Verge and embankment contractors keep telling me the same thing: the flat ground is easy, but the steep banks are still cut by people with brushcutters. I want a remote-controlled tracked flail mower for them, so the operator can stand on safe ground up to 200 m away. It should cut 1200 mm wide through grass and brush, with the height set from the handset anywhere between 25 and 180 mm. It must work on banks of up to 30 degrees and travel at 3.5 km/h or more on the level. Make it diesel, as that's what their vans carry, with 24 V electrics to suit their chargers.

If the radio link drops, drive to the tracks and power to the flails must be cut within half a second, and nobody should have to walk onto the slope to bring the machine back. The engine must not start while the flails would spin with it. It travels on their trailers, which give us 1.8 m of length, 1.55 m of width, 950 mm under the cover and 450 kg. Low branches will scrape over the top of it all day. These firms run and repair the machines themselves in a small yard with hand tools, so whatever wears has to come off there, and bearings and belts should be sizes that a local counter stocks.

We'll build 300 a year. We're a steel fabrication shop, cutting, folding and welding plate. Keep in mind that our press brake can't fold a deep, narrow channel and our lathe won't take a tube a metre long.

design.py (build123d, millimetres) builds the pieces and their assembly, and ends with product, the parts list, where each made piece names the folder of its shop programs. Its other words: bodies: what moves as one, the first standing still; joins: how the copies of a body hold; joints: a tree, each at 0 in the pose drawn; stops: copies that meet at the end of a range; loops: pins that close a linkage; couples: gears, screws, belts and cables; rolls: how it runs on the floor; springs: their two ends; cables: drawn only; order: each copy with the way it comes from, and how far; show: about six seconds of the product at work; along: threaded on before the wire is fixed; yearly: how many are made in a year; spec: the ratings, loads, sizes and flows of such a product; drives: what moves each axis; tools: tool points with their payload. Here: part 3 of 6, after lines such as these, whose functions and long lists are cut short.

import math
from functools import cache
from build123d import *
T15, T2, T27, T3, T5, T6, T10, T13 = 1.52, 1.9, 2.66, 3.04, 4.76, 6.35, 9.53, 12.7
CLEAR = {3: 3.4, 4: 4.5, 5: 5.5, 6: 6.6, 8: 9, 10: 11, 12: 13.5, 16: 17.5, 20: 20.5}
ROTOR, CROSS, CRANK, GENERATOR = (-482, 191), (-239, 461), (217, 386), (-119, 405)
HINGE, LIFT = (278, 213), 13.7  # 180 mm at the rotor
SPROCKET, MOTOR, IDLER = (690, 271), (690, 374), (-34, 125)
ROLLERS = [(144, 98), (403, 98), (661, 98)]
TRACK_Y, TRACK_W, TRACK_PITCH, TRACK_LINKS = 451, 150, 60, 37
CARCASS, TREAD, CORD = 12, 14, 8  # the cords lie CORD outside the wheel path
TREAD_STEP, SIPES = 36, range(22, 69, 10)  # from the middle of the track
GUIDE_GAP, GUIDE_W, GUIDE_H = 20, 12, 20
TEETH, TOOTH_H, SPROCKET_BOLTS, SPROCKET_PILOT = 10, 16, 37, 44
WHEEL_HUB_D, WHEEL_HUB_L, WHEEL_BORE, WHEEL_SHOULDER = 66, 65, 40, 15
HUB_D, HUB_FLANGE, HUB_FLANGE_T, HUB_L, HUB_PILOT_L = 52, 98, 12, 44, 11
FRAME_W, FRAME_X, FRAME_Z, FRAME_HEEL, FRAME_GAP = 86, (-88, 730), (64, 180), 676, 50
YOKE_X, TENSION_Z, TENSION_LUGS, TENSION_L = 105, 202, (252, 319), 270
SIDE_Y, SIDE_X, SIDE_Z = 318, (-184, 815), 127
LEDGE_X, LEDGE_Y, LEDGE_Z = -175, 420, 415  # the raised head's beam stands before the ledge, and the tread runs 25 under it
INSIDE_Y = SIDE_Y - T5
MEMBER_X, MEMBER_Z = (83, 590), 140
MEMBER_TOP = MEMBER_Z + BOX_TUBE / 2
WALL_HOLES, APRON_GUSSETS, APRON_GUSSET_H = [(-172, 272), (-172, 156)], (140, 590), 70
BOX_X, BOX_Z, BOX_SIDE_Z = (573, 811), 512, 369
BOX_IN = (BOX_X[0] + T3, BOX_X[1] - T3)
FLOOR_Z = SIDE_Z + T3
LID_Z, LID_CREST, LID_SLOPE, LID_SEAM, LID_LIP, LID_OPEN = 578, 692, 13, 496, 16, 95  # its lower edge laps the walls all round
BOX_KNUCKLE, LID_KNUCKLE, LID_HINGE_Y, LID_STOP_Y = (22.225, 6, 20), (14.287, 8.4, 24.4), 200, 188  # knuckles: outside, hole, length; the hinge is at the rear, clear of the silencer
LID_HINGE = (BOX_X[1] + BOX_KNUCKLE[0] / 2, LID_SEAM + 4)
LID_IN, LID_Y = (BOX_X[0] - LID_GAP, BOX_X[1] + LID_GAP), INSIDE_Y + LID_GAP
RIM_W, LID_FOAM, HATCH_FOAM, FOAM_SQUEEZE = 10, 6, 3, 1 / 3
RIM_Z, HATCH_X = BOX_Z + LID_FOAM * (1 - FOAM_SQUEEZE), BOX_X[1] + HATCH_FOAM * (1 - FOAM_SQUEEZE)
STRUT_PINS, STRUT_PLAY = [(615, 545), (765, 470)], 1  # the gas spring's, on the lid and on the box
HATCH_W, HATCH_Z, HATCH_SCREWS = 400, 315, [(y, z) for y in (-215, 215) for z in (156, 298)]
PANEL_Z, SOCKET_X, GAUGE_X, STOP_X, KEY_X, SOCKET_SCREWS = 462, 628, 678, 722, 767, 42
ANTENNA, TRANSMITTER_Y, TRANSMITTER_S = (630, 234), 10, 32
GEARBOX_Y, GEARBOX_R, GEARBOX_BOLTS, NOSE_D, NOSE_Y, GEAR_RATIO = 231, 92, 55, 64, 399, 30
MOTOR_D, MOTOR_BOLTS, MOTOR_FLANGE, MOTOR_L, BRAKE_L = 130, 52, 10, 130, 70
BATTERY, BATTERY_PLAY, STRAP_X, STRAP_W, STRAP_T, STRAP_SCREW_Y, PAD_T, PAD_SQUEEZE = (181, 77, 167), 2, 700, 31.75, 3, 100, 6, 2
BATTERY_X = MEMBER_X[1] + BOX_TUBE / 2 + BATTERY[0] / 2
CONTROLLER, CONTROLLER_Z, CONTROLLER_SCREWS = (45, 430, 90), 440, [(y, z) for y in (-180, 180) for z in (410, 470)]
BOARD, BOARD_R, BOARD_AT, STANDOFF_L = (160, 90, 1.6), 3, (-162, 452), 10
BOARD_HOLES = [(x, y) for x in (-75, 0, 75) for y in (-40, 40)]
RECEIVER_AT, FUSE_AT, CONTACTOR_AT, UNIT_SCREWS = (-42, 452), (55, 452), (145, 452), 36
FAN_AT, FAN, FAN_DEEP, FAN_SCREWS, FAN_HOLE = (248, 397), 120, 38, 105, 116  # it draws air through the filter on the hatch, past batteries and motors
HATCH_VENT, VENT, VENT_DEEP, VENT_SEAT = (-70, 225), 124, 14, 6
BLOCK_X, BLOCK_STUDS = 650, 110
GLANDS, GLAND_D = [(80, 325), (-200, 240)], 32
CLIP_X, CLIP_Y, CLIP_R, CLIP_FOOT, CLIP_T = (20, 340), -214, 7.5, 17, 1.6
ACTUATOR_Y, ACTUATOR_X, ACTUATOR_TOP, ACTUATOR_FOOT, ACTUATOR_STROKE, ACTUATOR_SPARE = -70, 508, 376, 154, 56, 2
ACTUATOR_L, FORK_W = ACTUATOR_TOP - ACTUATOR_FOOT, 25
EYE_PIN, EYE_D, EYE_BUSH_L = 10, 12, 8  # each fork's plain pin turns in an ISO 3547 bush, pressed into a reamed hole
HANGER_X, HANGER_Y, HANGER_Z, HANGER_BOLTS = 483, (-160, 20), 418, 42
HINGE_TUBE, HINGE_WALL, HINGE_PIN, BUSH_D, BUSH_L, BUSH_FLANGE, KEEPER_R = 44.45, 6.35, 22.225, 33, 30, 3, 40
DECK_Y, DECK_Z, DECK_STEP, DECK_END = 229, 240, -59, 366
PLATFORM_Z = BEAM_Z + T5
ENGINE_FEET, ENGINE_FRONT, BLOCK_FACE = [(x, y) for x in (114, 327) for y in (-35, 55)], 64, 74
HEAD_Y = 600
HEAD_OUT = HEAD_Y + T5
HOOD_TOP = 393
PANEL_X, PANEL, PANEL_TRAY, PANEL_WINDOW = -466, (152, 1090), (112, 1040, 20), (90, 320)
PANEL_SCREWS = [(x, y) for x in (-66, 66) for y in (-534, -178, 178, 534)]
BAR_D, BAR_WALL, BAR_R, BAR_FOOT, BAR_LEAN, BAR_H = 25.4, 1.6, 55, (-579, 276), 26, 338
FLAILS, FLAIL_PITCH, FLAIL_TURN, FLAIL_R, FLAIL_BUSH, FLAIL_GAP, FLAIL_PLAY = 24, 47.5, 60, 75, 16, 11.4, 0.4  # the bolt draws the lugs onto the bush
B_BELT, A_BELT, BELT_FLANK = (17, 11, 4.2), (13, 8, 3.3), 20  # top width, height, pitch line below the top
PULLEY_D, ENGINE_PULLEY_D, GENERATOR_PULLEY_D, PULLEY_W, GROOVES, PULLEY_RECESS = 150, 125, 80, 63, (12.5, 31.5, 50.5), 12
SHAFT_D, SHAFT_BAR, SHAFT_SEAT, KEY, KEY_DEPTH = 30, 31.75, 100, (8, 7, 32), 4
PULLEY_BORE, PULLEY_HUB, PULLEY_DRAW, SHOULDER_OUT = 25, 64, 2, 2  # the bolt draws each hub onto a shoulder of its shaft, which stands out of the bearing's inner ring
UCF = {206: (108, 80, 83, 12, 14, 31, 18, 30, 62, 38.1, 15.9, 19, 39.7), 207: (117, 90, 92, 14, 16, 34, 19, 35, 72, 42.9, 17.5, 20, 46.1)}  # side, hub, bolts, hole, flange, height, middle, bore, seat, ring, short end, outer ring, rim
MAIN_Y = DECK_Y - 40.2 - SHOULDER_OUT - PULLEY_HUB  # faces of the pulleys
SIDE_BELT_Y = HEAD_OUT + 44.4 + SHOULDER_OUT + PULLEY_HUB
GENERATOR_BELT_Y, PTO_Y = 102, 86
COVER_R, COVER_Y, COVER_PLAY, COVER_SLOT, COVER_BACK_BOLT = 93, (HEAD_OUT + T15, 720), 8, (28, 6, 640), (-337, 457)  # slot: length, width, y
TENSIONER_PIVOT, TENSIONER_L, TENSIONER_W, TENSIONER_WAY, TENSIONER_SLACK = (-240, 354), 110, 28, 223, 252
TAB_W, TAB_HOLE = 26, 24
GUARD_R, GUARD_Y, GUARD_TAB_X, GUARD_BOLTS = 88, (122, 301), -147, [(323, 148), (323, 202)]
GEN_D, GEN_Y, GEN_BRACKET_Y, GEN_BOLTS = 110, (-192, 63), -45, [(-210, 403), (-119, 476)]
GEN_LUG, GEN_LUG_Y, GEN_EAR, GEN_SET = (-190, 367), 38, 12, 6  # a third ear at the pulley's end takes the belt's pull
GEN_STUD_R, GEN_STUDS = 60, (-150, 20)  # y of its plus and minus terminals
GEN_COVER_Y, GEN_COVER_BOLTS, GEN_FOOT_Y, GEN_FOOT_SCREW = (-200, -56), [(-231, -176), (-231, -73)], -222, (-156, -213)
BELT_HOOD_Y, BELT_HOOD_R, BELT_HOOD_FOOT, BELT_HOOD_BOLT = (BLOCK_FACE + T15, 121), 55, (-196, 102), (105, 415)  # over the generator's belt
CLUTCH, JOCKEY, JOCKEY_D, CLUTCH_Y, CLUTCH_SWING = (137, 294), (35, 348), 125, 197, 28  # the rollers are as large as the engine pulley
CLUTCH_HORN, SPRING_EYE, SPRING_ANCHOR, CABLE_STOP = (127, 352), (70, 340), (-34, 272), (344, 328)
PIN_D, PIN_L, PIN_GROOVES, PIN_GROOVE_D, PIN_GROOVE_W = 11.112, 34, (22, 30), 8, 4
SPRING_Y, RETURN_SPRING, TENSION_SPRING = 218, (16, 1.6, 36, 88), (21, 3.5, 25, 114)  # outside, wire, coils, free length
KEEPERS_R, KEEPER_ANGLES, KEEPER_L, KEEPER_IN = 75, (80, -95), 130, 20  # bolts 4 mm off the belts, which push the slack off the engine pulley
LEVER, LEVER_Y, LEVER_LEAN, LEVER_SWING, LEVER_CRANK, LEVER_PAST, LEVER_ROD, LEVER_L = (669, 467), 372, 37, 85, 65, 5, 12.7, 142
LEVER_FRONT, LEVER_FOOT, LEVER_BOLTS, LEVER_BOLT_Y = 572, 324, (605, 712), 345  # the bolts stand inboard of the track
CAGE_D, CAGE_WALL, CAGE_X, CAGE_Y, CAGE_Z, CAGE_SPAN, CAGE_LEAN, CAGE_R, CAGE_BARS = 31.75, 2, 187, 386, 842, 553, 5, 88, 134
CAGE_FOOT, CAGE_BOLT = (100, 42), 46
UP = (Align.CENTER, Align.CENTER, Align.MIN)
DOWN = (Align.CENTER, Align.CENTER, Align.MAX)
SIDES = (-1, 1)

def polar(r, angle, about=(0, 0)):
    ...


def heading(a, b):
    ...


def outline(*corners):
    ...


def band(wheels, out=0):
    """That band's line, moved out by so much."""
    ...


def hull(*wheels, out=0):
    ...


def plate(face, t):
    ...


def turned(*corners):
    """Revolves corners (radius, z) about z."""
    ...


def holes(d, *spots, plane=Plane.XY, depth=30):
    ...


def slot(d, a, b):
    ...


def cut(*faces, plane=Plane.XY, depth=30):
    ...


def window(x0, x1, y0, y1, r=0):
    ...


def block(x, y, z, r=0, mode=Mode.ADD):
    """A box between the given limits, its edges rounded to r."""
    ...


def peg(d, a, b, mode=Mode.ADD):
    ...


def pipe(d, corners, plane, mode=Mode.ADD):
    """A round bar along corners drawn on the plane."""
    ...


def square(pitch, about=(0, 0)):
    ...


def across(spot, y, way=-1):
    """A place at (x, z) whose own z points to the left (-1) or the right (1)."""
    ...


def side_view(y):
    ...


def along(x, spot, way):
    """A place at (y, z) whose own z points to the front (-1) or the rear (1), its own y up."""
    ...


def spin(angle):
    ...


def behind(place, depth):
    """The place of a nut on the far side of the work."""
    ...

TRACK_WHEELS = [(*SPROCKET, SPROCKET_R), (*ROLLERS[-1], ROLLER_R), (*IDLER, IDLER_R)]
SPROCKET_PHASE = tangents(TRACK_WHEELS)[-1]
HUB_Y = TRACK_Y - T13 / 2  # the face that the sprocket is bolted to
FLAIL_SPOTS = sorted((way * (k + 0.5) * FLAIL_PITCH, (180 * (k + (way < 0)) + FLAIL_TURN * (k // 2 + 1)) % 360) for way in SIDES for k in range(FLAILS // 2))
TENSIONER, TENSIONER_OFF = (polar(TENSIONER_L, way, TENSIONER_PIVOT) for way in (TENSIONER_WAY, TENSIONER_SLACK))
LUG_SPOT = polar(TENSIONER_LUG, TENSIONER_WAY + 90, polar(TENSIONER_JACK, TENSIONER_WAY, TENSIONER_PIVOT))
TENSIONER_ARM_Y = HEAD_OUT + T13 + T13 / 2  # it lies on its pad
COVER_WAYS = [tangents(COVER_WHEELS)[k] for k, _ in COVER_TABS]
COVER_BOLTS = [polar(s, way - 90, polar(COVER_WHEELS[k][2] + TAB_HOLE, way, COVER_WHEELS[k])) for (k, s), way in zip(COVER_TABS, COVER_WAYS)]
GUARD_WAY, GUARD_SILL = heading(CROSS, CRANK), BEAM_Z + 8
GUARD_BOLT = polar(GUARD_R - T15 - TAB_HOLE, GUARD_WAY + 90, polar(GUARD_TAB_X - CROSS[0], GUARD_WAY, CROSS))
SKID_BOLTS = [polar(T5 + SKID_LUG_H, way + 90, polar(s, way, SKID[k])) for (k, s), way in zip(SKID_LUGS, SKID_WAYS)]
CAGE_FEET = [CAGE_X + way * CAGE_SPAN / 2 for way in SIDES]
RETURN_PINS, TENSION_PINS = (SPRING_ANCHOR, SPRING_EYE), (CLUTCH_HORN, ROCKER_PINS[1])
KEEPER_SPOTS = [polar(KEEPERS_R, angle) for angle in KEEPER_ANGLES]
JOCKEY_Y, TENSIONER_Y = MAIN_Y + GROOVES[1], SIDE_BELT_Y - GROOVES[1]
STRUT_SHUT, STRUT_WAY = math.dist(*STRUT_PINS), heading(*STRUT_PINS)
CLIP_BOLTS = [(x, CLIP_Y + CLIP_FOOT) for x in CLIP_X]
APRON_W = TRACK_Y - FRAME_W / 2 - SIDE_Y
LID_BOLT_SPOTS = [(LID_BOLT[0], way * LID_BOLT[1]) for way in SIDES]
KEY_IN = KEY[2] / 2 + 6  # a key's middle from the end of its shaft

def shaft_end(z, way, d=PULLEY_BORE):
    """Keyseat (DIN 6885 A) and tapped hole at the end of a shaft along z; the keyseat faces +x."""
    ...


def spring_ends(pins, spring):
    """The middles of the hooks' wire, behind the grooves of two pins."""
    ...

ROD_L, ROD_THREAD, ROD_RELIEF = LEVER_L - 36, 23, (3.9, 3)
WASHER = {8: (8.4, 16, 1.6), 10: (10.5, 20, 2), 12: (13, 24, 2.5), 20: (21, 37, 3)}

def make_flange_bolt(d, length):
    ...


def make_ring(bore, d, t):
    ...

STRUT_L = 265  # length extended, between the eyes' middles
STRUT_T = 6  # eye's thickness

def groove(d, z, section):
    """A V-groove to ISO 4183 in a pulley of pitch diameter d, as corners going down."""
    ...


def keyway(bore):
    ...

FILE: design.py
@cache
def make_pulley():
    """Its face is z = 0; the back is dished, and the bore's chamfer clears the blend at the shaft's shoulder."""
    r, bore = PULLEY_D / 2 + B_BELT[2], PULLEY_BORE / 2
    with BuildPart() as pulley:
        turned((bore, -PULLEY_RECESS), (21, -PULLEY_RECESS), (21, 0), (34, 0), (35, -1), (36, 0), (r, 0, 1), *[c for z in GROOVES for c in groove(PULLEY_D, -z, B_BELT)], (r, -PULLEY_W),
               (r - 19, -PULLEY_W), (r - 20, -9, 4), (28, -18, 4), (26, -PULLEY_HUB), (bore + 0.6, -PULLEY_HUB), (bore, 0.6 - PULLEY_HUB))
        keyway(PULLEY_BORE)
        with PolarLocations(27.5, 3, 90):
            Hole(2, 6)
    return pulley.part


ENGINE_PULLEY_Y = MAIN_Y + PULLEY_W


@cache
def make_engine_pulley():
    r, back = ENGINE_PULLEY_D / 2, PTO_Y - ENGINE_PULLEY_Y
    with BuildPart() as pulley:
        turned((SHAFT_D / 2, -36), (42, -36, 4), (46, 0), (r + B_BELT[2], 0), *[c for z in GROOVES for c in groove(ENGINE_PULLEY_D, -z, B_BELT)], (r + B_BELT[2], -PULLEY_W - 6), (r + A_BELT[2], -PULLEY_W - 7),
               *groove(ENGINE_PULLEY_D, GENERATOR_BELT_Y - ENGINE_PULLEY_Y, A_BELT), (r + A_BELT[2], back + 6), (26, back + 6), (24, back), (SHAFT_D / 2, back))
        keyway(SHAFT_D)
    return pulley.part


def tread_bar():
    """One stepped tread bar, dipped in the middle and siped: x along the track, y outward from the cords, z across."""
    top = CARCASS - CORD + TREAD
    def plan(half, edge, y):
        out, mid = TREAD_STEP + 2, TREAD_STEP - 2
        corners = [(11 - half, -edge), (11 + half, -edge), (11 + half, half - out), (half, half - mid), (half, mid - half), (11 + half, out - half), (11 + half, edge), (11 - half, edge), (11 - half, out + half), (-half, mid + half), (-half, -mid - half), (11 - half, -out - half)]
        return Plane.XZ.offset(-y) * outline(*corners)
    with BuildPart() as bar:
        loft([plan(15, TRACK_W / 2 - 0.5, CARCASS - CORD - 5), plan(7, TRACK_W / 2 - 6, top + 1)], ruled=True)
        extrude(Plane.YZ * outline((top + 2, -13), (top + 2, 13), (top - 9, 8), (top - 9, -8)), amount=30, both=True, mode=Mode.SUBTRACT)
        with Locations(*[(0, top, way * z) for way in SIDES for z in SIPES]):
            Box(60, 4, 1.5, mode=Mode.SUBTRACT)
    return bar.part


def guide_lugs():
    with BuildPart() as lugs:
        for way in SIDES:
            loft([Plane.XZ.offset(CORD + y) * window(-half, half, way * (GUIDE_GAP / 2 + lean), way * (GUIDE_GAP / 2 + GUIDE_W - lean)) for y, half, lean in ((-3, 12, 0), (GUIDE_H, 7, 1.5))], ruled=True)
    return lugs.part


@cache
def make_track():
    cords = band(TRACK_WHEELS, CORD)
    step = cords.length / TRACK_LINKS
    station = lambda k: Pos(cords @ (k / TRACK_LINKS)) * spin(heading((0, 0), tuple(cords % (k / TRACK_LINKS))))
    with BuildPart() as track:
        plate(hull(*TRACK_WHEELS, out=CARCASS), TRACK_W)
        with Locations(*[station(k + 0.5) for k in range(TRACK_LINKS)]):
            add(tread_bar())
        extrude(hull(*TRACK_WHEELS, out=CARCASS + TREAD), amount=TRACK_W, both=True, mode=Mode.INTERSECT)
        cut(hull(*TRACK_WHEELS), depth=2 * TRACK_W)
        with Locations(*[station(k + 0.5) for k in range(TRACK_LINKS)]):
            add(guide_lugs())
        with Locations(*[station(k) for k in range(TRACK_LINKS)]):
            Box(step / 2 + 2, 2 * (CORD + 5), GUIDE_GAP - 2, mode=Mode.SUBTRACT)  # the sprocket's teeth reach through between the steel cores
    return track.part


# ---------------------------------------------------------------- 192F diesel engine: origin on the crankshaft, in the machine's directions

def slab(y0, y1, *corners, r=0):
    """A side outline between y0 and y1, with the edges of its left face rounded."""
    solid = Solid.extrude(Plane.XZ.offset(-y0) * outline(*corners), (0, y1 - y0, 0))
    add(solid.fillet(r, solid.faces().sort_by(Axis.Y)[0].edges()) if r else solid)


def drum(place, *corners):
    add(place * Solid.revolve(Plane.XZ * outline(*corners), 360, Axis.Z))


COWL_Y, TANK_Y, CLEANER = (-181, -73), (-154, 119), (26, -259)
SILENCER, SILENCER_Y, SILENCER_L = (165, 274), -50, 294  # with the head raised it keeps 25 from the lid
TAIL_D, TAIL_TURN = 32, 50  # the tail pipe blows forward and to the right, away from the clutch lever
EARTH_STUD = (-134, 20, -91)  # for the generator's return lead
ENGINE_BASE = DECK_Z - CRANK[1]
COWL_SCREWS, COWL_BOSS = [(-156, 123), (115, 164), *[polar(126, angle) for angle in range(45, 360, 90)]], 5
INLET_Y, INLET_SCREW = -147, (-66, 264)
PUMP, SOLENOID_Z, SOLENOID_END = (-164, -37), 135, 35
FILLER = Plane((-164, -55, -62), x_dir=(0, 1, 0), z_dir=(-polar(1, 35)[0], 0, polar(1, 35)[1])).location
BLOCK_TAPS, BLOCK_TAP_L = [*KEEPER_SPOTS, (BELT_HOOD_BOLT[0] - CRANK[0], BELT_HOOD_BOLT[1] - CRANK[1])], KEEPER_IN + 4


@cache
def make_engine_block():
    with BuildPart() as engine:
        slab(COWL_Y[1], BLOCK_FACE, (-112, ENGINE_BASE + 10), (117, ENGINE_BASE + 10), (125, 30, 49), (78, 122, 30), (-78, 122, 30), (-147, 98, 25), (-147, -20, 25))
        block((ENGINE_FRONT - CRANK[0], 132), (-59, 72), (ENGINE_BASE, ENGINE_BASE + 26))
        peg(94, (0, BLOCK_FACE, 0), (0, PTO_Y - 6, 0))
        for z in (-59, -20, 20, 59):  # ribs of the crankcase
            block((-152, -98), (-68, 68), (z - 3, z + 3))
        peg(113, (0, 0, 117), (0, 0, 264))
        for z in range(135, 256, 14):  # cooling fins
            extrude(Plane.XY.offset(z) * window(-74, 74, -70, 70, 25), amount=4)
        block((-78, 80), (-90, 70), (256, 315), 6)  # cylinder head
        block((-79, -26), (INLET_Y, -83), (251, 293), 5)  # inlet port
        block((-64, 12), (-68, 51), (309, 354), 14)  # rocker cover
        for y in (-42, 24):
            peg(12, (-42, y, 347), (-42, y, 363))
        peg(22, (-4, 0, 332), (-16, 0, 369))  # decompression shaft
        peg(18, (28, 0, 308), (32, 0, 350))  # injector
        peg(8, (32, 0, 347), (37, 0, 383))
        pipe(6, [(-80, 348), (-102, 383, 12), (-125, 383, 8), (-125, 346)], Plane.XZ.offset(-44))  # leak-off pipe
        block((-137, -68), (30, 55), (340, 349))  # tank straps
        block((-137, -68), (-82, -57), (340, 349))
        block((-86, -68), (-82, 55), (293, 342))
        block((-182, -142), (-61, -12), (20, 109), 5)  # injection pump and governor
        peg(20, (*PUMP, 107), (*PUMP, 156))
        peg(18, (*PUMP, SOLENOID_Z), (PUMP[0], PUMP[1] + 14, SOLENOID_Z))
        drum(FILLER, (0, 0), (13, 0), (13, -60), (0, -60))  # oil filler
        peg(7, (-178, -40, 59), (-239, -40, 51))  # throttle lever
        peg(43, (73, 20, 283), (SILENCER[0] - 49, 20, 278))  # exhaust port
        peg(16, EARTH_STUD, (-115, *EARTH_STUD[1:]))
        peg(SHAFT_D + 10.2, (0, -60, 0), (0, PTO_Y, 0), Mode.SUBTRACT)
        for x, y in ENGINE_FEET:
            peg(10, (x - CRANK[0], y, ENGINE_BASE), (x - CRANK[0], y, ENGINE_BASE + 22), Mode.SUBTRACT)
        holes(8, *BLOCK_TAPS, plane=Plane.XZ.offset(-BLOCK_FACE), depth=2 * BLOCK_TAP_L)  # for attachments
        add([make_engine_silencer(), make_engine_starter(), make_engine_tank(), make_engine_cowl()], mode=Mode.SUBTRACT)
    return engine.part


PTO_END = ENGINE_PULLEY_Y - 38


@cache
def make_crankshaft():
    """Along z, which is the machine's y."""
    with BuildPart() as shaft:
        turned((0, -59.9), (20, -59.9), (20, PTO_Y), (SHAFT_D / 2, PTO_Y), (SHAFT_D / 2, PTO_END - 1), (SHAFT_D / 2 - 1, PTO_END), (0, PTO_END))
        shaft_end(PTO_END, 1, SHAFT_D)
    return shaft.part


@cache
def make_engine_cowl():
    with BuildPart() as cowl:
        slab(*COWL_Y, (-186, 143, 24), (-129, 168, 40), (-72, 246, 24), (70, 250, 40), (147, 174, 78), (184, 96, 59), (158, 10, 117), (147, -139, 127), (-156, -139, 127), r=20)
        for x, z in COWL_SCREWS:
            peg(17, (x, COWL_Y[0] + 8, z), (x, COWL_Y[0] - COWL_BOSS, z))
        drum(across((-42, 178), COWL_Y[0]), (0, 0), (24, 0), (20, 12, 4), (0, 12))  # pressed boss behind the air cleaner
        drum(across((0, 0), COWL_Y[0]), (0, 0), (127, 0), (127, 4), (118, 5), (109, 45, 12), (92, 64, 14), (47, 64), (46, 62), (44, 62), (43, 64), (0, 64))  # fan cover
        for angle in [group + step for group in (112, 232, 352) for step in (0, 7, 14, 21)]:
            for depth in (11, 23, 35):
                with Locations(across((0, 0), COWL_Y[0] - depth) * spin(angle) * Pos(117, 0)):
                    Box(20, 9, 8, mode=Mode.SUBTRACT)
    return cowl.part


@cache
def make_engine_tank():
    with BuildPart() as tank:
        solid = Solid.extrude(Plane.XZ.offset(-TANK_Y[0]) * outline((-221, 340), (-86, 340), (-86, 244), (-131, 176), (-219, 176), (-229, 244)), (0, TANK_Y[1] - TANK_Y[0], 0))
        add(solid.fillet(18, solid.edges()))
        extrude(Plane.YZ.offset(-121) * window(TANK_Y[0] - 3, TANK_Y[1] + 3, 191, 342, 20), amount=3)  # welded seam
        peg(43, (-176, 0, 332), (-176, 0, 344))
    return tank.part


@cache
def make_fuel_cap():
    with BuildPart() as cap:
        with BuildSketch(Plane.XY.offset(344)):
            with Locations((-176, 0)):
                Circle(34)
                with PolarLocations(36, 10):
                    Circle(5, mode=Mode.SUBTRACT)
        extrude(amount=20)
    return cap.part


@cache
def make_engine_lever():
    with BuildPart() as lever:
        with Locations(Plane((-16, 0, 369), z_dir=(-12, 0, 38))):
            block((-7, 7), (-6, 6), (0, 28), 3)
    return lever.part


@cache
def make_engine_solenoid():
    """On the injection pump; without current its spring shuts off the fuel."""
    with BuildPart() as solenoid:
        drum(across((PUMP[0], SOLENOID_Z), PUMP[1] + 14, 1), (0, 0), (11, 0), (11, 8), (15, 8), (15, SOLENOID_END - PUMP[1] - 14, 3), (0, SOLENOID_END - PUMP[1] - 14))
    return solenoid.part


@cache
def make_engine_dipstick():
    with BuildPart() as dipstick:
        drum(FILLER, (0, 0), (15, 0), (15, 8, 2), (0, 8))
        with Locations(FILLER):
            block((-3, 3), (-13, 13), (5, 28), 2.5)
    return dipstick.part


@cache
def make_engine_hose():
    """The fuel hose, along the cowl's edge."""
    with BuildPart() as hose:
        pipe(9, [(-190, 100), (-190, 146, 28), (-132, 171, 36), (-80, 243)], Plane.XZ.offset(161))
        add(make_engine_cowl(), mode=Mode.SUBTRACT)
    return hose.part


@cache
def make_engine_screw():
    """The head of a flange bolt M6."""
    with BuildPart() as screw:
        add(make_flange_bolt(6, 12))
        split(bisect_by=Plane.XY)
    return screw.part


@cache
def make_air_cleaner():
    """Oil-bath cleaner with its pre-cleaner on top."""
    x, y = CLEANER
    with BuildPart() as cleaner:
        drum(Pos(x, y, 0), (0, 129), (60, 129, 8), (62, 213), (68, 215), (68, 223), (65, 225), (65, 289, 8), (30, 293), (30, 315), (64, 317, 5), (66, 356), (69, 357), (69, 362), (59, 366), (47, 367), (41, 383, 5), (0, 385))
        for way in SIDES:
            block((x + way * 66 - 6, x + way * 66 + 6), (y - 8, y + 8), (164, 227), 3)  # toggle clips
            block((x + way * 68 - 5, x + way * 68 + 5), (y - 6, y + 6), (330, 367), 3)
        peg(40, (x, y, 275), (x, -90, 275))
    return cleaner.part


@cache
def make_engine_silencer():
    """A heat shield stands off the can all round; its holes are on top, and the side toward the lid is blind."""
    place, end = across(SILENCER, SILENCER_Y), SILENCER_L / 2
    bend = (SILENCER[0], SILENCER_Y + end + 20)
    tail, level = [(*bend, TAIL_D), polar(40, 90 + TAIL_TURN, bend)], Plane.XY.offset(SILENCER[1] - 20)
    with BuildPart() as silencer:
        drum(place, (0, end - 4), (42, end - 4), (44, end), (67, end, 5), (67, end - 12), (64, end - 14), (64, 14 - end), (67, 12 - end), (67, -end, 5), (0, -end))
        add(place * revolve(Plane.XZ * window(54, 63, 16 - end, end - 16), Axis.Z, mode=Mode.PRIVATE), mode=Mode.SUBTRACT)
        for angle in range(20, 161, 20):
            for y in range(-107, 108, 43):
                peg(12, *[(x, SILENCER_Y + y, z) for x, z in (polar(r, angle, SILENCER) for r in (60, 68))], Mode.SUBTRACT)
        pipe(TAIL_D, [polar(25, -90, bend), *tail], level)
        pipe(TAIL_D - 4, [polar(19, -90, bend), *tail], level, Mode.SUBTRACT)
    return silencer.part


@cache
def make_engine_starter():
    with BuildPart() as starter:
        peg(74, (151, COWL_Y[1], 70), (151, 68, 70))
        peg(42, (198, -147, 121), (198, -30, 121))  # solenoid
        peg(30, (166, -54, 86), (198, -54, 121))
        for z in (111, 131):
            peg(7, (198, -147, z), (198, -154, z))
        add(make_engine_cowl(), mode=Mode.SUBTRACT)
    return starter.part


# ---------------------------------------------------------------- generator, travel drives and actuator: each along its own z

GEN_EARS = [(x - GENERATOR[0], z - GENERATOR[1], -y) for (x, z), y in (*[(spot, GEN_BRACKET_Y + T5) for spot in GEN_BOLTS], (GEN_LUG, GEN_LUG_Y))]


@cache
def make_generator():
    """z is the machine's -y."""
    with BuildPart() as generator:
        turned((8.6, -GEN_Y[1] - 24), (24, -GEN_Y[1] - 24), (30, -GEN_Y[1]), (GEN_D / 2, -GEN_Y[1], 6), (GEN_D / 2, -GEN_Y[0], 8), (0, -GEN_Y[0]), (0, -GEN_Y[0] - 20), (8.6, -GEN_Y[0] - 20))
        with PolarLocations(GEN_D / 2, 24):
            with Locations((0, 0, 110), (0, 0, -15)):
                Box(8, 6, 80, mode=Mode.SUBTRACT)  # cooling ribs
        for y in GEN_STUDS:
            peg(14, (GEN_D / 2 - 8, 0, -y), (GEN_STUD_R, 0, -y))
        for *spot, face in GEN_EARS:
            extrude(Plane.XY.offset(face) * hull((*polar(32, heading((0, 0), spot)), 20), (*spot, 12)), amount=GEN_EAR, dir=(0, 0, -1))
            peg(8, (*spot, face), (*spot, face - GEN_EAR), Mode.SUBTRACT)
    return generator.part


@cache
def make_generator_rotor():
    """Sold with its pulley on."""
    r, z = GENERATOR_PULLEY_D / 2 + A_BELT[2], -GENERATOR_BELT_Y
    with BuildPart() as rotor:
        turned((0, -GEN_Y[0] - 20.1), (8.5, -GEN_Y[0] - 20.1), (8.5, z + 10), (r, z + 10), *groove(GENERATOR_PULLEY_D, z, A_BELT), (r, z - 10), (11, z - 10), (11, z - 17), (0, z - 17))
    return rotor.part


MOTOR_UP = MOTOR[1] - SPROCKET[1]
GEARBOX_L = INSIDE_Y - GEARBOX_Y
SHAFT_SHOULDER, SHAFT_END = HUB_Y - HUB_L - INSIDE_Y, HUB_Y + HUB_PILOT_L - 1 - INSIDE_Y


@cache
def make_gearbox_case():
    """z = 0 lies on the chassis side, the output points to +z, the motor is at +y."""
    with BuildPart() as case:
        Cylinder(GEARBOX_R, GEARBOX_L, align=DOWN)
        extrude(Plane.XY.offset(-GEARBOX_L) * window(-62, 62, 0, MOTOR_UP + 62, 12), amount=GEARBOX_L - 6)
        turned((0, 0), (NOSE_D / 2, 0), (NOSE_D / 2, 20), (NOSE_D / 2 - 4, 24), (NOSE_D / 2 - 4, NOSE_Y - INSIDE_Y, 2), (0, NOSE_Y - INSIDE_Y))
        extrude(Plane.XY.offset(-58) * hull((0, 0, GEARBOX_R - 7), (0, MOTOR_UP, 40)), amount=32, dir=(0, 0, 1), mode=Mode.SUBTRACT)  # oil room
        peg(35.1, (0, 0, -70), (0, 0, 100), Mode.SUBTRACT)
        peg(30.1, (0, MOTOR_UP, -GEARBOX_L), (0, MOTOR_UP, -14), Mode.SUBTRACT)
        peg(80.1, (0, MOTOR_UP, -GEARBOX_L), (0, MOTOR_UP, 4 - GEARBOX_L), Mode.SUBTRACT)
        holes(10, *square(2 * GEARBOX_BOLTS), depth=44)
        holes(8, *square(2 * MOTOR_BOLTS, (0, MOTOR_UP)), plane=Plane.XY.offset(-GEARBOX_L), depth=40)
    return case.part


@cache
def make_gearbox_output():
    with BuildPart() as shaft:
        turned((0, -69.9), (17.5, -69.9), (17.5, -54), (82, -54), (82, -30), (17.5, -30), (17.5, SHAFT_SHOULDER), (SHAFT_D / 2, SHAFT_SHOULDER), (SHAFT_D / 2, SHAFT_END), (10, SHAFT_END), (10, SHAFT_END + 30), (0, SHAFT_END + 30))
        half = (KEY[2] - KEY[0]) / 2
        cut(slot(KEY[0], (0, SHAFT_END - KEY_IN - half), (0, SHAFT_END - KEY_IN + half)), plane=Plane.YZ.offset(SHAFT_D / 2), depth=2 * KEY_DEPTH)
    return shaft.part


def flatted(d, z0, z1, mode=Mode.ADD):
    """A round end with two flats."""
    add(Solid.make_cylinder(d / 2, z1 - z0, Plane.XY.offset(z0)) & Solid.make_box(d, 0.7 * d, z1 - z0, Plane((-d / 2, -0.35 * d, z0))), mode=mode)


@cache
def make_gearbox_input():
    """z = 0 is the motor's face."""
    with BuildPart() as shaft:
        turned((0, 6), (15, 6), (15, GEARBOX_L - 54), (20, GEARBOX_L - 54), (20, GEARBOX_L - 30), (15, GEARBOX_L - 30), (15, GEARBOX_L - 14.1), (0, GEARBOX_L - 14.1))
        flatted(14, 6, 26, Mode.SUBTRACT)
    return shaft.part


@cache
def make_motor_shield():
    with BuildPart() as shield:
        extrude(window(-62, 62, -62, 62, 12), amount=-MOTOR_FLANGE)
        Cylinder(40, 3, align=UP)
        holes(17.1, (0, 0))
        holes(CLEAR[8], *square(2 * MOTOR_BOLTS))
    return shield.part


@cache
def make_motor_stator():
    with BuildPart() as stator:
        with BuildSketch(Plane.XY.offset(-MOTOR_FLANGE)):
            Circle(MOTOR_D / 2 - 7)
            with PolarLocations(MOTOR_D / 2 - 5, 28):
                Rectangle(10, 4)
            Circle(33, mode=Mode.SUBTRACT)
        extrude(amount=MOTOR_FLANGE - MOTOR_L)
    return stator.part


@cache
def make_motor_rotor():
    with BuildPart() as rotor:
        turned((0, 6), (8.5, 6), (8.5, -24), (32.5, -24), (32.5, 16 - MOTOR_L), (8.5, 16 - MOTOR_L), (8.5, -MOTOR_L - 48), (0, -MOTOR_L - 48))
        flatted(14, 6, 25)
    return rotor.part


@cache
def make_motor_brake():
    """Rear shield with the Hall sensors, and the spring-applied brake on it."""
    with BuildPart() as brake:
        turned((8.55, -MOTOR_L), (MOTOR_D / 2 - 2, -MOTOR_L), (MOTOR_D / 2 - 2, -MOTOR_L - 14), (44, -MOTOR_L - 14), (44, -MOTOR_L - 50, 3), (8.55, -MOTOR_L - 50))
    return brake.part


@cache
def make_motor_cowl():
    r, end = MOTOR_D / 2, -MOTOR_L - BRAKE_L
    with BuildPart() as cowl:
        turned((r - 2, -MOTOR_L), (r, -MOTOR_L), (r, end, 16), (0, end), (0, end + 2), (r - 2, end + 2, 14))
        with Locations(*[(x, y, end) for x in range(-36, 37, 12) for y in range(-36, 37, 12) if math.hypot(x, y) < 42]):
            Box(8, 8, 6, mode=Mode.SUBTRACT)
        peg(18, (0, r - 1.5, -MOTOR_L - 22), (0, r + 8, -MOTOR_L - 22))  # cable gland
    return cowl.part


def forked_eye(z):
    cut(window(-20, 20, z - 17, z + 17), plane=Plane.XZ, depth=T10 + 0.4)
    peg(EYE_PIN + 0.1, (0, -20, z), (0, 20, z), Mode.SUBTRACT)


TUBE_FLOOR, PISTON_L = 61, 8  # the rod's piston meets the ends of its bore just past the end switches

@cache
def make_actuator_body():
    """The rear pin is the origin, along y; the rod points to +z and the motor lies at +y."""
    with BuildPart() as body:
        extrude(Plane.XY.offset(20) * slot(52, (0, 0), (0, 46)), amount=43, dir=(0, 0, 1))
        fillet(body.edges().group_by(Axis.Z)[0] + body.edges().group_by(Axis.Z)[-1], 2.5)
        extrude(Plane.XZ * outline((-14, 21), (-14, -14, 14), (14, -14, 14), (14, 21)), amount=FORK_W / 2, both=True)
        forked_eye(0)
        peg(38, (0, 0, 62), (0, 0, ACTUATOR_L - 44))
        peg(41, (0, 0, ACTUATOR_L - 46), (0, 0, ACTUATOR_L - 34))
        drum(Pos(0, 46, 62), (0, 0), (21, 0), (21, 92, 3), (0, 92))
        peg(30.3, (0, 0, TUBE_FLOOR), (0, 0, ACTUATOR_L), Mode.SUBTRACT)
        peg(34.3, (0, 0, TUBE_FLOOR), (0, 0, TUBE_FLOOR + PISTON_L + ACTUATOR_STROKE), Mode.SUBTRACT)
    return body.part


@cache
def make_actuator_rod():
    piston = TUBE_FLOOR + ACTUATOR_SPARE
    with BuildPart() as rod:
        turned((0, piston), (17, piston), (17, piston + PISTON_L), (15, piston + PISTON_L), (15, ACTUATOR_L + 12), (13, ACTUATOR_L + 14), (0, ACTUATOR_L + 14))
        cut(window(-20, 20, ACTUATOR_L - 28, ACTUATOR_L + 20), plane=Plane.XZ, depth=T10 + 0.4)
        for way in SIDES:
            block((-20, 20), sorted((way * FORK_W / 2, way * 20)), (ACTUATOR_L - 16, ACTUATOR_L + 20), mode=Mode.SUBTRACT)
        forked_eye(ACTUATOR_L)
    return rod.part


# ---------------------------------------------------------------- electrics: z = 0 lies on the wall that holds each one

@cache
def make_battery():
    l, w, h = BATTERY
    with BuildPart() as battery:
        extrude(window(-l / 2, l / 2, -w / 2, w / 2, 4), amount=h)
        for way in SIDES:
            block((l / 2 - 24, l / 2), sorted((way * 14, way * w / 2)), (h - 14, h), mode=Mode.SUBTRACT)
            peg(12, (l / 2 - 12, way * 26, h - 14), (l / 2 - 12, way * 26, h - 4))  # terminals
    return battery.part


@cache
def make_controller():
    deep, long, high = CONTROLLER
    with BuildPart() as case:
        extrude(window(-long / 2, long / 2, -high / 2, high / 2, 3), amount=deep)
        with GridLocations(0, 8, 1, 5):
            with Locations((0, -20, deep)):
                Box(long, 4, 8, mode=Mode.SUBTRACT)  # fins
        for x in (-190, -150, -20, 20, 60, 150, 190):
            block((x - 10, x + 10), (20, 38), (deep, deep + 8))  # keyed sockets
        holes(5, *[(y, z - CONTROLLER_Z) for y, z in CONTROLLER_SCREWS], depth=20)
    return case.part


def wall_unit(size, posts):
    """A case that two M4 screws hold from behind, with its terminals on top."""
    w, h, deep = size
    with BuildPart() as unit:
        extrude(window(-w / 2, w / 2, -h / 2, h / 2, 4), amount=deep)
        fillet(unit.edges().group_by(Axis.Z)[-1], 2)
        for x, d in posts:
            peg(d, (x, h / 2 - 1, deep / 2), (x, h / 2 + 7, deep / 2))
        holes(4, *[(way * UNIT_SCREWS / 2, 0) for way in SIDES], depth=20)
    return unit.part


@cache
def make_receiver():
    return wall_unit((54, 34, 16), [(-16, 7), (0, 9), (16, 9)])


@cache
def make_fuse_holder():
    return wall_unit((76, 30, 28), [(-24, 12), (24, 12)])


@cache
def make_lift_fuse():
    return wall_unit((54, 22, 20), [(-16, 10), (16, 10)])


@cache
def make_contactor():
    return wall_unit((70, 46, 42), [(-24, 12), (0, 7), (24, 12)])


@cache
def make_fan():
    with BuildPart() as fan:
        extrude(window(-FAN / 2, FAN / 2, -FAN / 2, FAN / 2, 6), amount=FAN_DEEP)
        holes(FAN_HOLE, (0, 0), depth=3 * FAN_DEEP)
        peg(52, (0, 0, 1), (0, 0, FAN_DEEP - 2))
        with PolarLocations(42, 4, 45):
            with Locations((0, 0, 3)):
                Box(36, 5, 4)  # the motor's struts
        with PolarLocations(39, 7):
            with Locations(Pos(0, 0, 21) * Rot(40, 0, 0)):
                Box(33, 28, 1.6)
        holes(4, *square(FAN_SCREWS), depth=3 * FAN_DEEP)
    return fan.part


@cache
def make_vent():
    """Its louvres point down; the filter mat lies behind them."""
    half = VENT / 2
    with BuildPart() as vent:
        extrude(window(-half, half, -half, half, 5), amount=VENT_DEEP)
        cut(window(16 - half, half - 16, 6 - half, half - 6), depth=3 * VENT_DEEP)
        with GridLocations(0, 14, 1, 8):
            with Locations(Pos(0, 0, VENT_DEEP / 2) * Rot(45, 0, 0)):
                Box(VENT - 30, 1.5, 17)
        holes(CLEAR[4], *square(FAN_SCREWS), depth=3 * VENT_DEEP)
        holes(9, *square(FAN_SCREWS), plane=Plane.XY.offset(VENT_DEEP), depth=2 * (VENT_DEEP - VENT_SEAT))
    return vent.part


@cache
def make_terminal_block():
    with BuildPart() as terminals:
        extrude(window(-18, 18, -BLOCK_STUDS / 2 - 9, BLOCK_STUDS / 2 + 9, 3), amount=5)
        with GridLocations(0, 9, 1, 10):
            Box(42, 8, 30, align=UP)
        with GridLocations(28, 9, 2, 10):
            with Locations((0, 0, 30)):
                Hole(2.5, 5)
        holes(6, *[(0, way * BLOCK_STUDS / 2) for way in SIDES])
    return terminals.part


@cache
def make_charging_socket():
    with BuildPart() as socket:
        extrude(hull((-SOCKET_SCREWS / 2, 0, 6), (0, 0, 16), (SOCKET_SCREWS / 2, 0, 6), (0, 0.01, 16)), amount=3, dir=(0, 0, 1))
        turned((0, 9), (15, 9, 2), (15, 3), (12.3, 0), (12.3, -26), (0, -26))
        holes(CLEAR[4], *[(way * SOCKET_SCREWS / 2, 0) for way in SIDES])
    return socket.part


@cache
def make_gauge():
    with BuildPart() as gauge:
        turned((0, 7), (18.5, 7, 3), (18.5, 0), (14, 0), (14, -30), (0, -30))
        cut(window(-11, 11, -6, 6, 1), plane=Plane.XY.offset(7), depth=2)
    return gauge.part


@cache
def make_ring_nut(thread):
    with BuildPart() as nut:
        add(make_ring(thread, thread + 7, 6))
        with PolarLocations(thread / 2 + 3.5, 12):
            Hole(1.4)
    return nut.part


@cache
def make_stop_button():
    with BuildPart() as button:
        turned((0, 39), (20, 39, 9), (20, 20, 1.5), (9, 20), (9, 11), (14.7, 11, 1.2), (14.7, 0), (11, 0), (11, -13), (0, -13))
    return button.part


@cache
def make_contact_block():
    with BuildPart() as contacts:
        block((-14.7, 14.7), (-14.7, 14.7), (-19, -13))
        with GridLocations(10, 0, 2, 1):
            block((-4.8, 4.8), (-19, 19), (-47, -19))
    return contacts.part


@cache
def make_key_switch():
    with BuildPart() as switch:
        turned((0, 12), (10, 12), (11, 9), (17, 9, 3), (17, 0), (11, 0), (11, -13), (0, -13))
        extrude(Plane.YZ * outline((-4, 12), (4, 12), (4, 17), (11, 20, 3), (11, 38, 6), (-11, 38, 6), (-11, 20, 3), (-4, 17)), amount=2, both=True)  # key
        for way in SIDES:
            pipe(2, [(0, 0), (way * 9, 0, 9), (way * 9, -26, 9), (0, -26)], Plane((0, 0, 31)).rotated((-35, 0, 0)))
        drum(Pos(-4, -29, 42), (0, 0), (17, 0, 3), (17, 10, 3), (0, 10))  # dust cap, hanging on the key ring
    return switch.part


@cache
def make_antenna():
    with BuildPart() as antenna:
        turned((0, 4), (30, 4), (30, 0), (34, 0), (34, 6, 2), (12, 14, 8), (7, 30), (4.5, 32), (4.5, 64), (6, 66), (6, 90, 5), (0, 90))
    return antenna.part


@cache
def make_transmitter():
    with BuildPart() as case:
        extrude(outline((86, -85, 12), (86, 85, 12), (-58, 85, 20), (-88, 40, 14), (-88, -40, 14), (-58, -85, 20)), amount=44)
        fillet(case.edges().group_by(Axis.Z)[-1], 8)
        fillet(case.edges().group_by(Axis.Z)[0], 5)
        for way in SIDES:
            peg(52, (-6, way * 44, 34), (-6, way * 44, 45), Mode.SUBTRACT)  # gimbals
            peg(7, (-66, way * 52, 32), (-90, way * 66, 44))  # switches
            peg(13, (-52, way * 22, 40), (-52, way * 22, 53))
            block((38, 76), sorted((way * 50, way * 72)), (40, 47), 2)
        block((38, 76), (-42, 42), (41, 45), mode=Mode.SUBTRACT)
        pipe(5, [(-80, -36), (-112, -36, 10), (-112, 36, 10), (-80, 36)], Plane.XY.offset(10))  # handle
    return case.part


@cache
def make_stick():
    with BuildPart() as stick:
        turned((0, 0), (25, 0), (25, 3), (6, 8), (2.5, 10), (2.5, 22), (4.5, 22), (4.5, 36, 1.5), (0, 36))
    return stick.part


@cache
def make_display():
    with BuildPart() as display:
        block((38.5, 75.5), (-41.5, 41.5), (41, 43.5))
    return display.part


# ---------------------------------------------------------------- where every copy stands
# Of a pair, the left one comes first. A screw's, nut's or bearing's own z is the way it goes in from.

HEAD_ENDS = [across(ROTOR, way * HEAD_OUT, way) for way in SIDES]
CROSS_ENDS = [across(CROSS, DECK_Y, -1), across(CROSS, HEAD_OUT, 1)]
WHEELS = [across(axle, way * TRACK_Y, way) for way in SIDES for axle in (IDLER, *ROLLERS)]
IDLERS, TRACK_ROLLERS = WHEELS[::4], [p for k, p in enumerate(WHEELS) if k % 4]
GEARBOXES = [Plane((SPROCKET[0], way * INSIDE_Y, SPROCKET[1]), x_dir=(-way, 0, 0), z_dir=(0, way, 0)).location for way in SIDES]
MOTORS = [p * Pos(0, MOTOR_UP, -GEARBOX_L) for p in GEARBOXES]
HUBS = [across(SPROCKET, way * HUB_Y, way) * spin(-way * SPROCKET_PHASE) for way in SIDES]
OUTPUTS = [p * Pos(0, 0, INSIDE_Y - HUB_Y) for p in HUBS]
FLAIL_PINS = [across(polar(FLAIL_R, angle, ROTOR), y) * spin(angle - 90) for y, angle in FLAIL_SPOTS]  # y points away from the rotor
FLAIL_BOLTS = [p * Rot(0, 180 * (y < 0), 0) * Pos(0, 0, FLAIL_GAP / 2 + T6) for p, (y, _) in zip(FLAIL_PINS, FLAIL_SPOTS)]  # heads inboard, so that the end ones draw out in the head
PULLEYS = [across(CROSS, MAIN_Y, -1), across(CROSS, SIDE_BELT_Y, 1), across(ROTOR, SIDE_BELT_Y, 1)]
ENGINE_PULLEY = across(CRANK, ENGINE_PULLEY_Y, 1)
PULLEY_SEATS = [*[p * Pos(0, 0, -PULLEY_RECESS) for p in PULLEYS], ENGINE_PULLEY * Pos(0, 0, -36)]
SHAFT_ENDS = [*[(p * Pos(0, 0, -PULLEY_DRAW), d) for p, d in zip(PULLEY_SEATS, (*[PULLEY_BORE] * len(PULLEYS), SHAFT_D))], *[(p * Pos(0, 0, SHAFT_END), SHAFT_D) for p in OUTPUTS]]
BAR = Plane((BAR_FOOT[0], 0, BAR_FOOT[1]), x_dir=(*polar(1, BAR_LEAN)[:1], 0, polar(1, BAR_LEAN)[1]), z_dir=(-polar(1, BAR_LEAN)[1], 0, polar(1, BAR_LEAN)[0])).location  # z runs up the push bar's legs
ENGINE = Pos(CRANK[0], 0, CRANK[1])
ENGINE_PARTS = ["Engine " + part for part in ("block", "cowl", "tank", "fuel cap", "lever", "air cleaner", "silencer", "starter", "solenoid", "dipstick", "hose", "screw")]
ACTUATOR = Pos(ACTUATOR_X, ACTUATOR_Y, ACTUATOR_TOP) * Rot(180, 0, 0)
ON_LID = Pos(LID_CREST, TRANSMITTER_Y, LID_Z) * Rot(0, LID_SLOPE, 0) * Pos(TRANSMITTER_S, 0, 0)
SWITCH = {x: across((x, PANEL_Z), -INSIDE_Y) for x in (SOCKET_X, GAUGE_X, STOP_X, KEY_X)}
BOARD_PLACE = along(BOX_X[1] - STANDOFF_L, BOARD_AT, -1)
BOARD_SCREWS = [BOARD_PLACE * Pos(*spot, BOARD[2]) for spot in BOARD_HOLES]
BLOCK = Pos(BLOCK_X, 0, LID_Z - T2) * Rot(180, 0, 0)
PANEL_PLACE = Pos(PANEL_X, 0, HOOD_TOP)
SPRING_ENDS = [spring_ends(RETURN_PINS, RETURN_SPRING), spring_ends(TENSION_PINS, TENSION_SPRING)]
SPRINGS = [Pos(a[0], SPRING_Y, a[1]) * Rot(0, 90 - heading(a, b), 0) for a, b in SPRING_ENDS]
PIN_Y = SPRING_Y - PIN_GROOVES[1]  # the plain end of the clutch's pins
KEEPERS = [ENGINE * across(spot, BLOCK_FACE, 1) for spot in KEEPER_SPOTS]
LEVER_IN = LEVER_Y - WASHER[12][2] - T10  # the lever's inner face
BOWDEN_Y = (DECK_Y - TAB_HOLE, LEVER_Y - TAB_HOLE)
LEVER_ROD_PLACE = Pos(LEVER[0], LEVER_IN + T10 / 2, LEVER[1]) * Rot(0, LEVER_LEAN, 0) * Pos(0, 0, LEVER_L - ROD_L)
JOCKEYS = [across(JOCKEY, JOCKEY_Y, -1), across(TENSIONER, TENSIONER_Y, 1)]  # z points away from the spacer
LUG_PLACE = across(LUG_SPOT, TENSIONER_ARM_Y) * spin(TENSIONER_WAY) * Rot(-90, 0, 0)  # z points away from the arm
GUARD_TABS = [*[across(spot, COVER_Y[0] + T5 / 2) * spin(way - 90) for spot, way in zip(COVER_BOLTS, COVER_WAYS)], across(GUARD_BOLT, DECK_Y - T5 / 2) * spin(GUARD_WAY + 180)]
CABLE_TABS = [Plane((CABLE_STOP[0], BOWDEN_Y[0], CABLE_STOP[1]), x_dir=(0, 0, 1), z_dir=(1, 0, 0)).location, Plane((LEVER_FRONT + 6, BOWDEN_Y[1], LEVER[1]), x_dir=(0, 0, 1), z_dir=(1, 0, 0)).location]

UNIT_BOLTS = [behind(p * Pos(*spot), T5 + T3 * (way * spot[1] > 0)) for p, way in zip(HEAD_ENDS, SIDES) for spot in square(UCF[207][2])]
CROSS_BOLTS = [p * Pos(*spot, UCF[206][4]) for p in CROSS_ENDS for spot in square(UCF[206][2])]
UNIT_WASHERS = [p * Pos(*spot, UCF[207][4]) for p in HEAD_ENDS for spot in square(UCF[207][2])]
CROSS_WASHERS = [behind(p, UCF[206][4] + T5 + T6) for p in CROSS_BOLTS]
SKID_SCREWS = [across(spot, way * (HEAD_Y - T6), -way) for way in SIDES for spot in SKID_BOLTS]
SKID_WASHERS = [behind(p, T6 + T5) for p in SKID_SCREWS]
AXLE_BOLTS = [p * Pos(0, 0, FRAME_W / 2) for p in WHEELS]
CAGE_WASHERS = [Pos(x - CAGE_BOLT, way * CAGE_Y, LEDGE_Z + T5) for way in SIDES for x in CAGE_FEET]
DECK_BOLTS = [*[Pos(x, y, DECK_Z + T15) for x, y in GUARD_BOLTS], *[Pos(x, y, PLATFORM_Z + T15) for x, y in (*GEN_COVER_BOLTS, BELT_HOOD_FOOT)]]
GEN_FOOT_BOLT = Pos(*GEN_FOOT_SCREW, PLATFORM_Z + T15)
TAB_BOLTS = [*[across(spot, COVER_Y[0] + T5, 1) for spot in COVER_BOLTS], across(GUARD_BOLT, DECK_Y + T5, 1)]
CLIP_SCREWS = [Pos(x, y, DECK_Z + CLIP_T) for x, y in CLIP_BOLTS]
PANEL_BOLTS = [PANEL_PLACE * Pos(*spot, T15) for spot in PANEL_SCREWS]
HATCH_BOLTS = [along(HATCH_X + T2, spot, 1) for spot in HATCH_SCREWS]
VENTS = [along(BOX_X[1], FAN_AT, 1), along(HATCH_X + T2, HATCH_VENT, 1)]
VENT_SCREWS = [p * Pos(*spot, VENT_SEAT) for p in VENTS for spot in square(FAN_SCREWS)]
STRAP_BOLTS = [Pos(STRAP_X, way * STRAP_SCREW_Y, SIDE_Z) * Rot(180, 0, 0) for way in SIDES]
STRUT_BOSSES = [across(spot, y) for spot, y in zip(STRUT_PINS, (LID_Y, INSIDE_Y - T2))]
STRUT_Y = INSIDE_Y - T2 - BOX_KNUCKLE[2] - STRUT_PLAY - STRUT_T / 2
STRUT = across(STRUT_PINS[0], STRUT_Y) * spin(STRUT_WAY)
# Bolts M8 with their grips: the lever's bracket, the hinge pin's keeper and the belt cover's back
M8_BOLTS = [*[(Pos(x, LEVER_BOLT_Y, LEDGE_Z + T5), 2 * T5) for x in LEVER_BOLTS], (across(polar(KEEPER_R, 90, HINGE), -SIDE_Y - T5), 2 * T5), (across(COVER_BACK_BOLT, COVER_Y[0], 1), T15 + T5)]
GLAND_PLACES = [along(BOX_X[0], spot, -1) for spot in GLANDS]
ACTUATOR_BOLTS = [across((ACTUATOR_X, z), ACTUATOR_Y + FORK_W / 2, 1) for z in (ACTUATOR_TOP, ACTUATOR_FOOT)]
ACTUATOR_WASHERS = [behind(p, FORK_W) for p in ACTUATOR_BOLTS]  # the nut draws each onto its pin's shoulder
SOCKET_BOLTS = [SWITCH[SOCKET_X] * Pos(way * SOCKET_SCREWS / 2, 0, 3) for way in SIDES]
# Weld nuts by their thread: the copy that each is welded to, its bolt, and how far under the bolt's head it lies
WELD_NUTS = {
    6: [*[("Rear wall-1", p, HATCH_X + T2 - BOX_IN[1]) for p in HATCH_BOLTS], *[("Battery strap-1", p, T3 + STRAP_T) for p in STRAP_BOLTS],
        *[("Hood-1", p, T15 + T27) for p in PANEL_BOLTS], *[("Deck-1", p, CLIP_T + T5) for p in CLIP_SCREWS], ("Deck-1", GEN_FOOT_BOLT, T15 + T5)],
    8: [*[("Deck-1", p, T15 + T5) for p in DECK_BOLTS], *[("Right end plate-1", p, 2 * T5 + T15) for p in TAB_BOLTS[:2]], ("Cover back-1", TAB_BOLTS[2], T5 + T15), ("Guard tab-4", TAB_BOLTS[-1], 2 * T5)],
}


def raised(places, by):
    return [p * Pos(0, 0, by) for p in places]


def both_faces(places, by):
    return [p * Rot(turn, 0, 0) * Pos(0, 0, by) for p in places for turn in (0, 180)]


AT = {
    # Chassis and control box
    "Left side": [Pos(0, -SIDE_Y, 0)],
    "Right side": [Pos(0, SIDE_Y, 0)],
    "Cross member": [across((x, MEMBER_Z), 0) for x in MEMBER_X],
    "Apron": [Pos(0, way * (SIDE_Y + APRON_W / 2), MEMBER_TOP + T3 / 2) for way in SIDES],
    "Apron gusset": [along(x, (way * SIDE_Y, MEMBER_TOP + T3), way) for way in SIDES for x in APRON_GUSSETS],
    "Bulkhead": [along(BOX_X[0] + T3 / 2, (0, 0), 1)],
    "Floor": [Pos(0, 0, SIDE_Z + T3 / 2)],
    "Rear wall": [along(BOX_X[1] - T3 / 2, (0, 0), 1)],
    "Switch wall": [side_view(T2 / 2 - INSIDE_Y)],
    "Right wall": [side_view(INSIDE_Y - T2 / 2)],
    "Bulkhead rib": [Pos()],
    "Lift hanger": [Pos(0, 0, HANGER_Z - T10 / 2)],
    "Hanger gusset": [side_view(y) for y in HANGER_Y],
    "Lid stop": [side_view(way * LID_STOP_Y) for way in SIDES],
    "Lid catch": [Pos(0, y, LID_SEAM - T10 / 2) for _, y in LID_BOLT_SPOTS],
    "Box knuckle": [*[across(LID_HINGE, way * LID_HINGE_Y, way) for way in SIDES], *STRUT_BOSSES],
    "Hatch": [along(HATCH_X + T2 / 2, (0, 0), 1)],
    "Hatch gasket": [along(HATCH_X - HATCH_FOAM / 2, (0, 0), 1)],
    "Hatch bolt": HATCH_BOLTS,
    "Lid top": [side_view(0)],
    "Lid front": [Pos()],
    "Lid side": [side_view(way * (LID_Y + T2 / 2)) for way in SIDES],
    "Lid rim": [Pos(0, 0, RIM_Z + T2 / 2)],
    "Lid gasket": [Pos(0, 0, RIM_Z - LID_FOAM / 2)],
    "Lid knuckle": [across(LID_HINGE, way * (LID_HINGE_Y - 0.3), -way) for way in SIDES],
    "Lid pin": [across(LID_HINGE, way * (LID_HINGE_Y - 25), -way) for way in SIDES],
    "Lid bolt": [Pos(*spot, LID_SEAM + T2) for spot in LID_BOLT_SPOTS],
    "Strut tube": [STRUT],
    "Strut rod": [STRUT * Pos(STRUT_SHUT - STRUT_L, 0)],
    "Strut pin": raised(STRUT_BOSSES, BOX_KNUCKLE[2] + 12),
    "Weld nut M6": [behind(p, depth) for _, p, depth in WELD_NUTS[6]],
    "Weld nut M8": [behind(p, depth) for _, p, depth in WELD_NUTS[8]],
    # Track units
    "Left frame half": [Pos(0, way * TRACK_Y, 0) for way in SIDES],
    "Right frame half": [Pos(0, way * TRACK_Y, 0) for way in SIDES],
    "Tension lug": [along(x, (way * TRACK_Y, 0), 1) for way in SIDES for x in TENSION_LUGS],
    "Idler yoke": [Pos(0, way * TRACK_Y, 0) for way in SIDES],
    "Tension screw": [along(YOKE_X - 23 + TENSION_L, (way * TRACK_Y, TENSION_Z), 1) for way in SIDES],
    "Tension nut": [along(x, (side * TRACK_Y, TENSION_Z), way) for side in SIDES for x, way in ((YOKE_X, 1), (TENSION_LUGS[1] - T10 / 2, -1), (YOKE_X - T5, -1), (TENSION_LUGS[1] + T10 / 2, 1))],
    "Idler": IDLERS,
    "Track roller": TRACK_ROLLERS,
    "Wheel bearing outer": both_faces(WHEELS, WHEEL_SHOULDER),
    "Wheel bearing inner": both_faces(WHEELS, WHEEL_SHOULDER),
    "Wheel sleeve": raised(WHEELS, -WHEEL_SHOULDER),
    "Idler spacer": both_faces(IDLERS, WHEEL_SHOULDER + 14),
    "Roller spacer": both_faces(TRACK_ROLLERS, WHEEL_SHOULDER + 14),
    "Axle bolt": AXLE_BOLTS,
    "Axle nut": [behind(p, FRAME_W) for p in AXLE_BOLTS],
    "Sprocket hub": HUBS,
    "Sprocket": HUBS,
    "Sprocket bolt": [p * Pos(*polar(SPROCKET_BOLTS, angle), T13) for p in HUBS for angle in range(45, 360, 90)],
    "Hub washer": raised(HUBS, HUB_PILOT_L),
    "Hub nut": raised(HUBS, HUB_PILOT_L + WASHER[20][2]),
    "Track": [side_view(way * TRACK_Y) for way in SIDES],
    # Travel drives
    "Gearbox case": GEARBOXES,
    "Gearbox output": OUTPUTS,
    "Gearbox input": MOTORS,
    "Gearbox bolt": [p * Pos(*spot, T5) for p in GEARBOXES for spot in square(2 * GEARBOX_BOLTS)],
    "Motor shield": MOTORS,
    "Motor stator": MOTORS,
    "Motor rotor": MOTORS,
    "Motor brake": MOTORS,
    "Motor cowl": MOTORS,
    "Motor screw": [behind(p * Pos(*spot), MOTOR_FLANGE) for p in MOTORS for spot in square(2 * MOTOR_BOLTS)],
    "Key": [p * Pos(d / 2 - KEY_DEPTH, 0, -KEY_IN) * Rot(0, 90, 0) for p, d in SHAFT_ENDS],
    # Electrics
    "Battery": [Pos(BATTERY_X, way * BATTERY[1] / 2, FLOOR_Z) for way in SIDES],
    "Battery stop": [along(BATTERY_X + BATTERY[0] / 2 + BATTERY_PLAY + T5 / 2, (0, FLOOR_Z), 1)],
    "Battery pad": [Pos(STRAP_X, 0, FLOOR_Z + BATTERY[2] - PAD_SQUEEZE + PAD_T / 2)],
    "Foam tape": [along(BATTERY_X + BATTERY[0] / 2 + BATTERY_PLAY, (0, FLOOR_Z + 3.5), -1), *[across((STRAP_X, FLOOR_Z + BATTERY[2] / 2), way * (BATTERY[1] + BATTERY_PLAY), -way) * spin(90) for way in SIDES]],
    "Battery strap": [along(STRAP_X, (0, FLOOR_Z), 1)],
    "Strap bolt": STRAP_BOLTS,
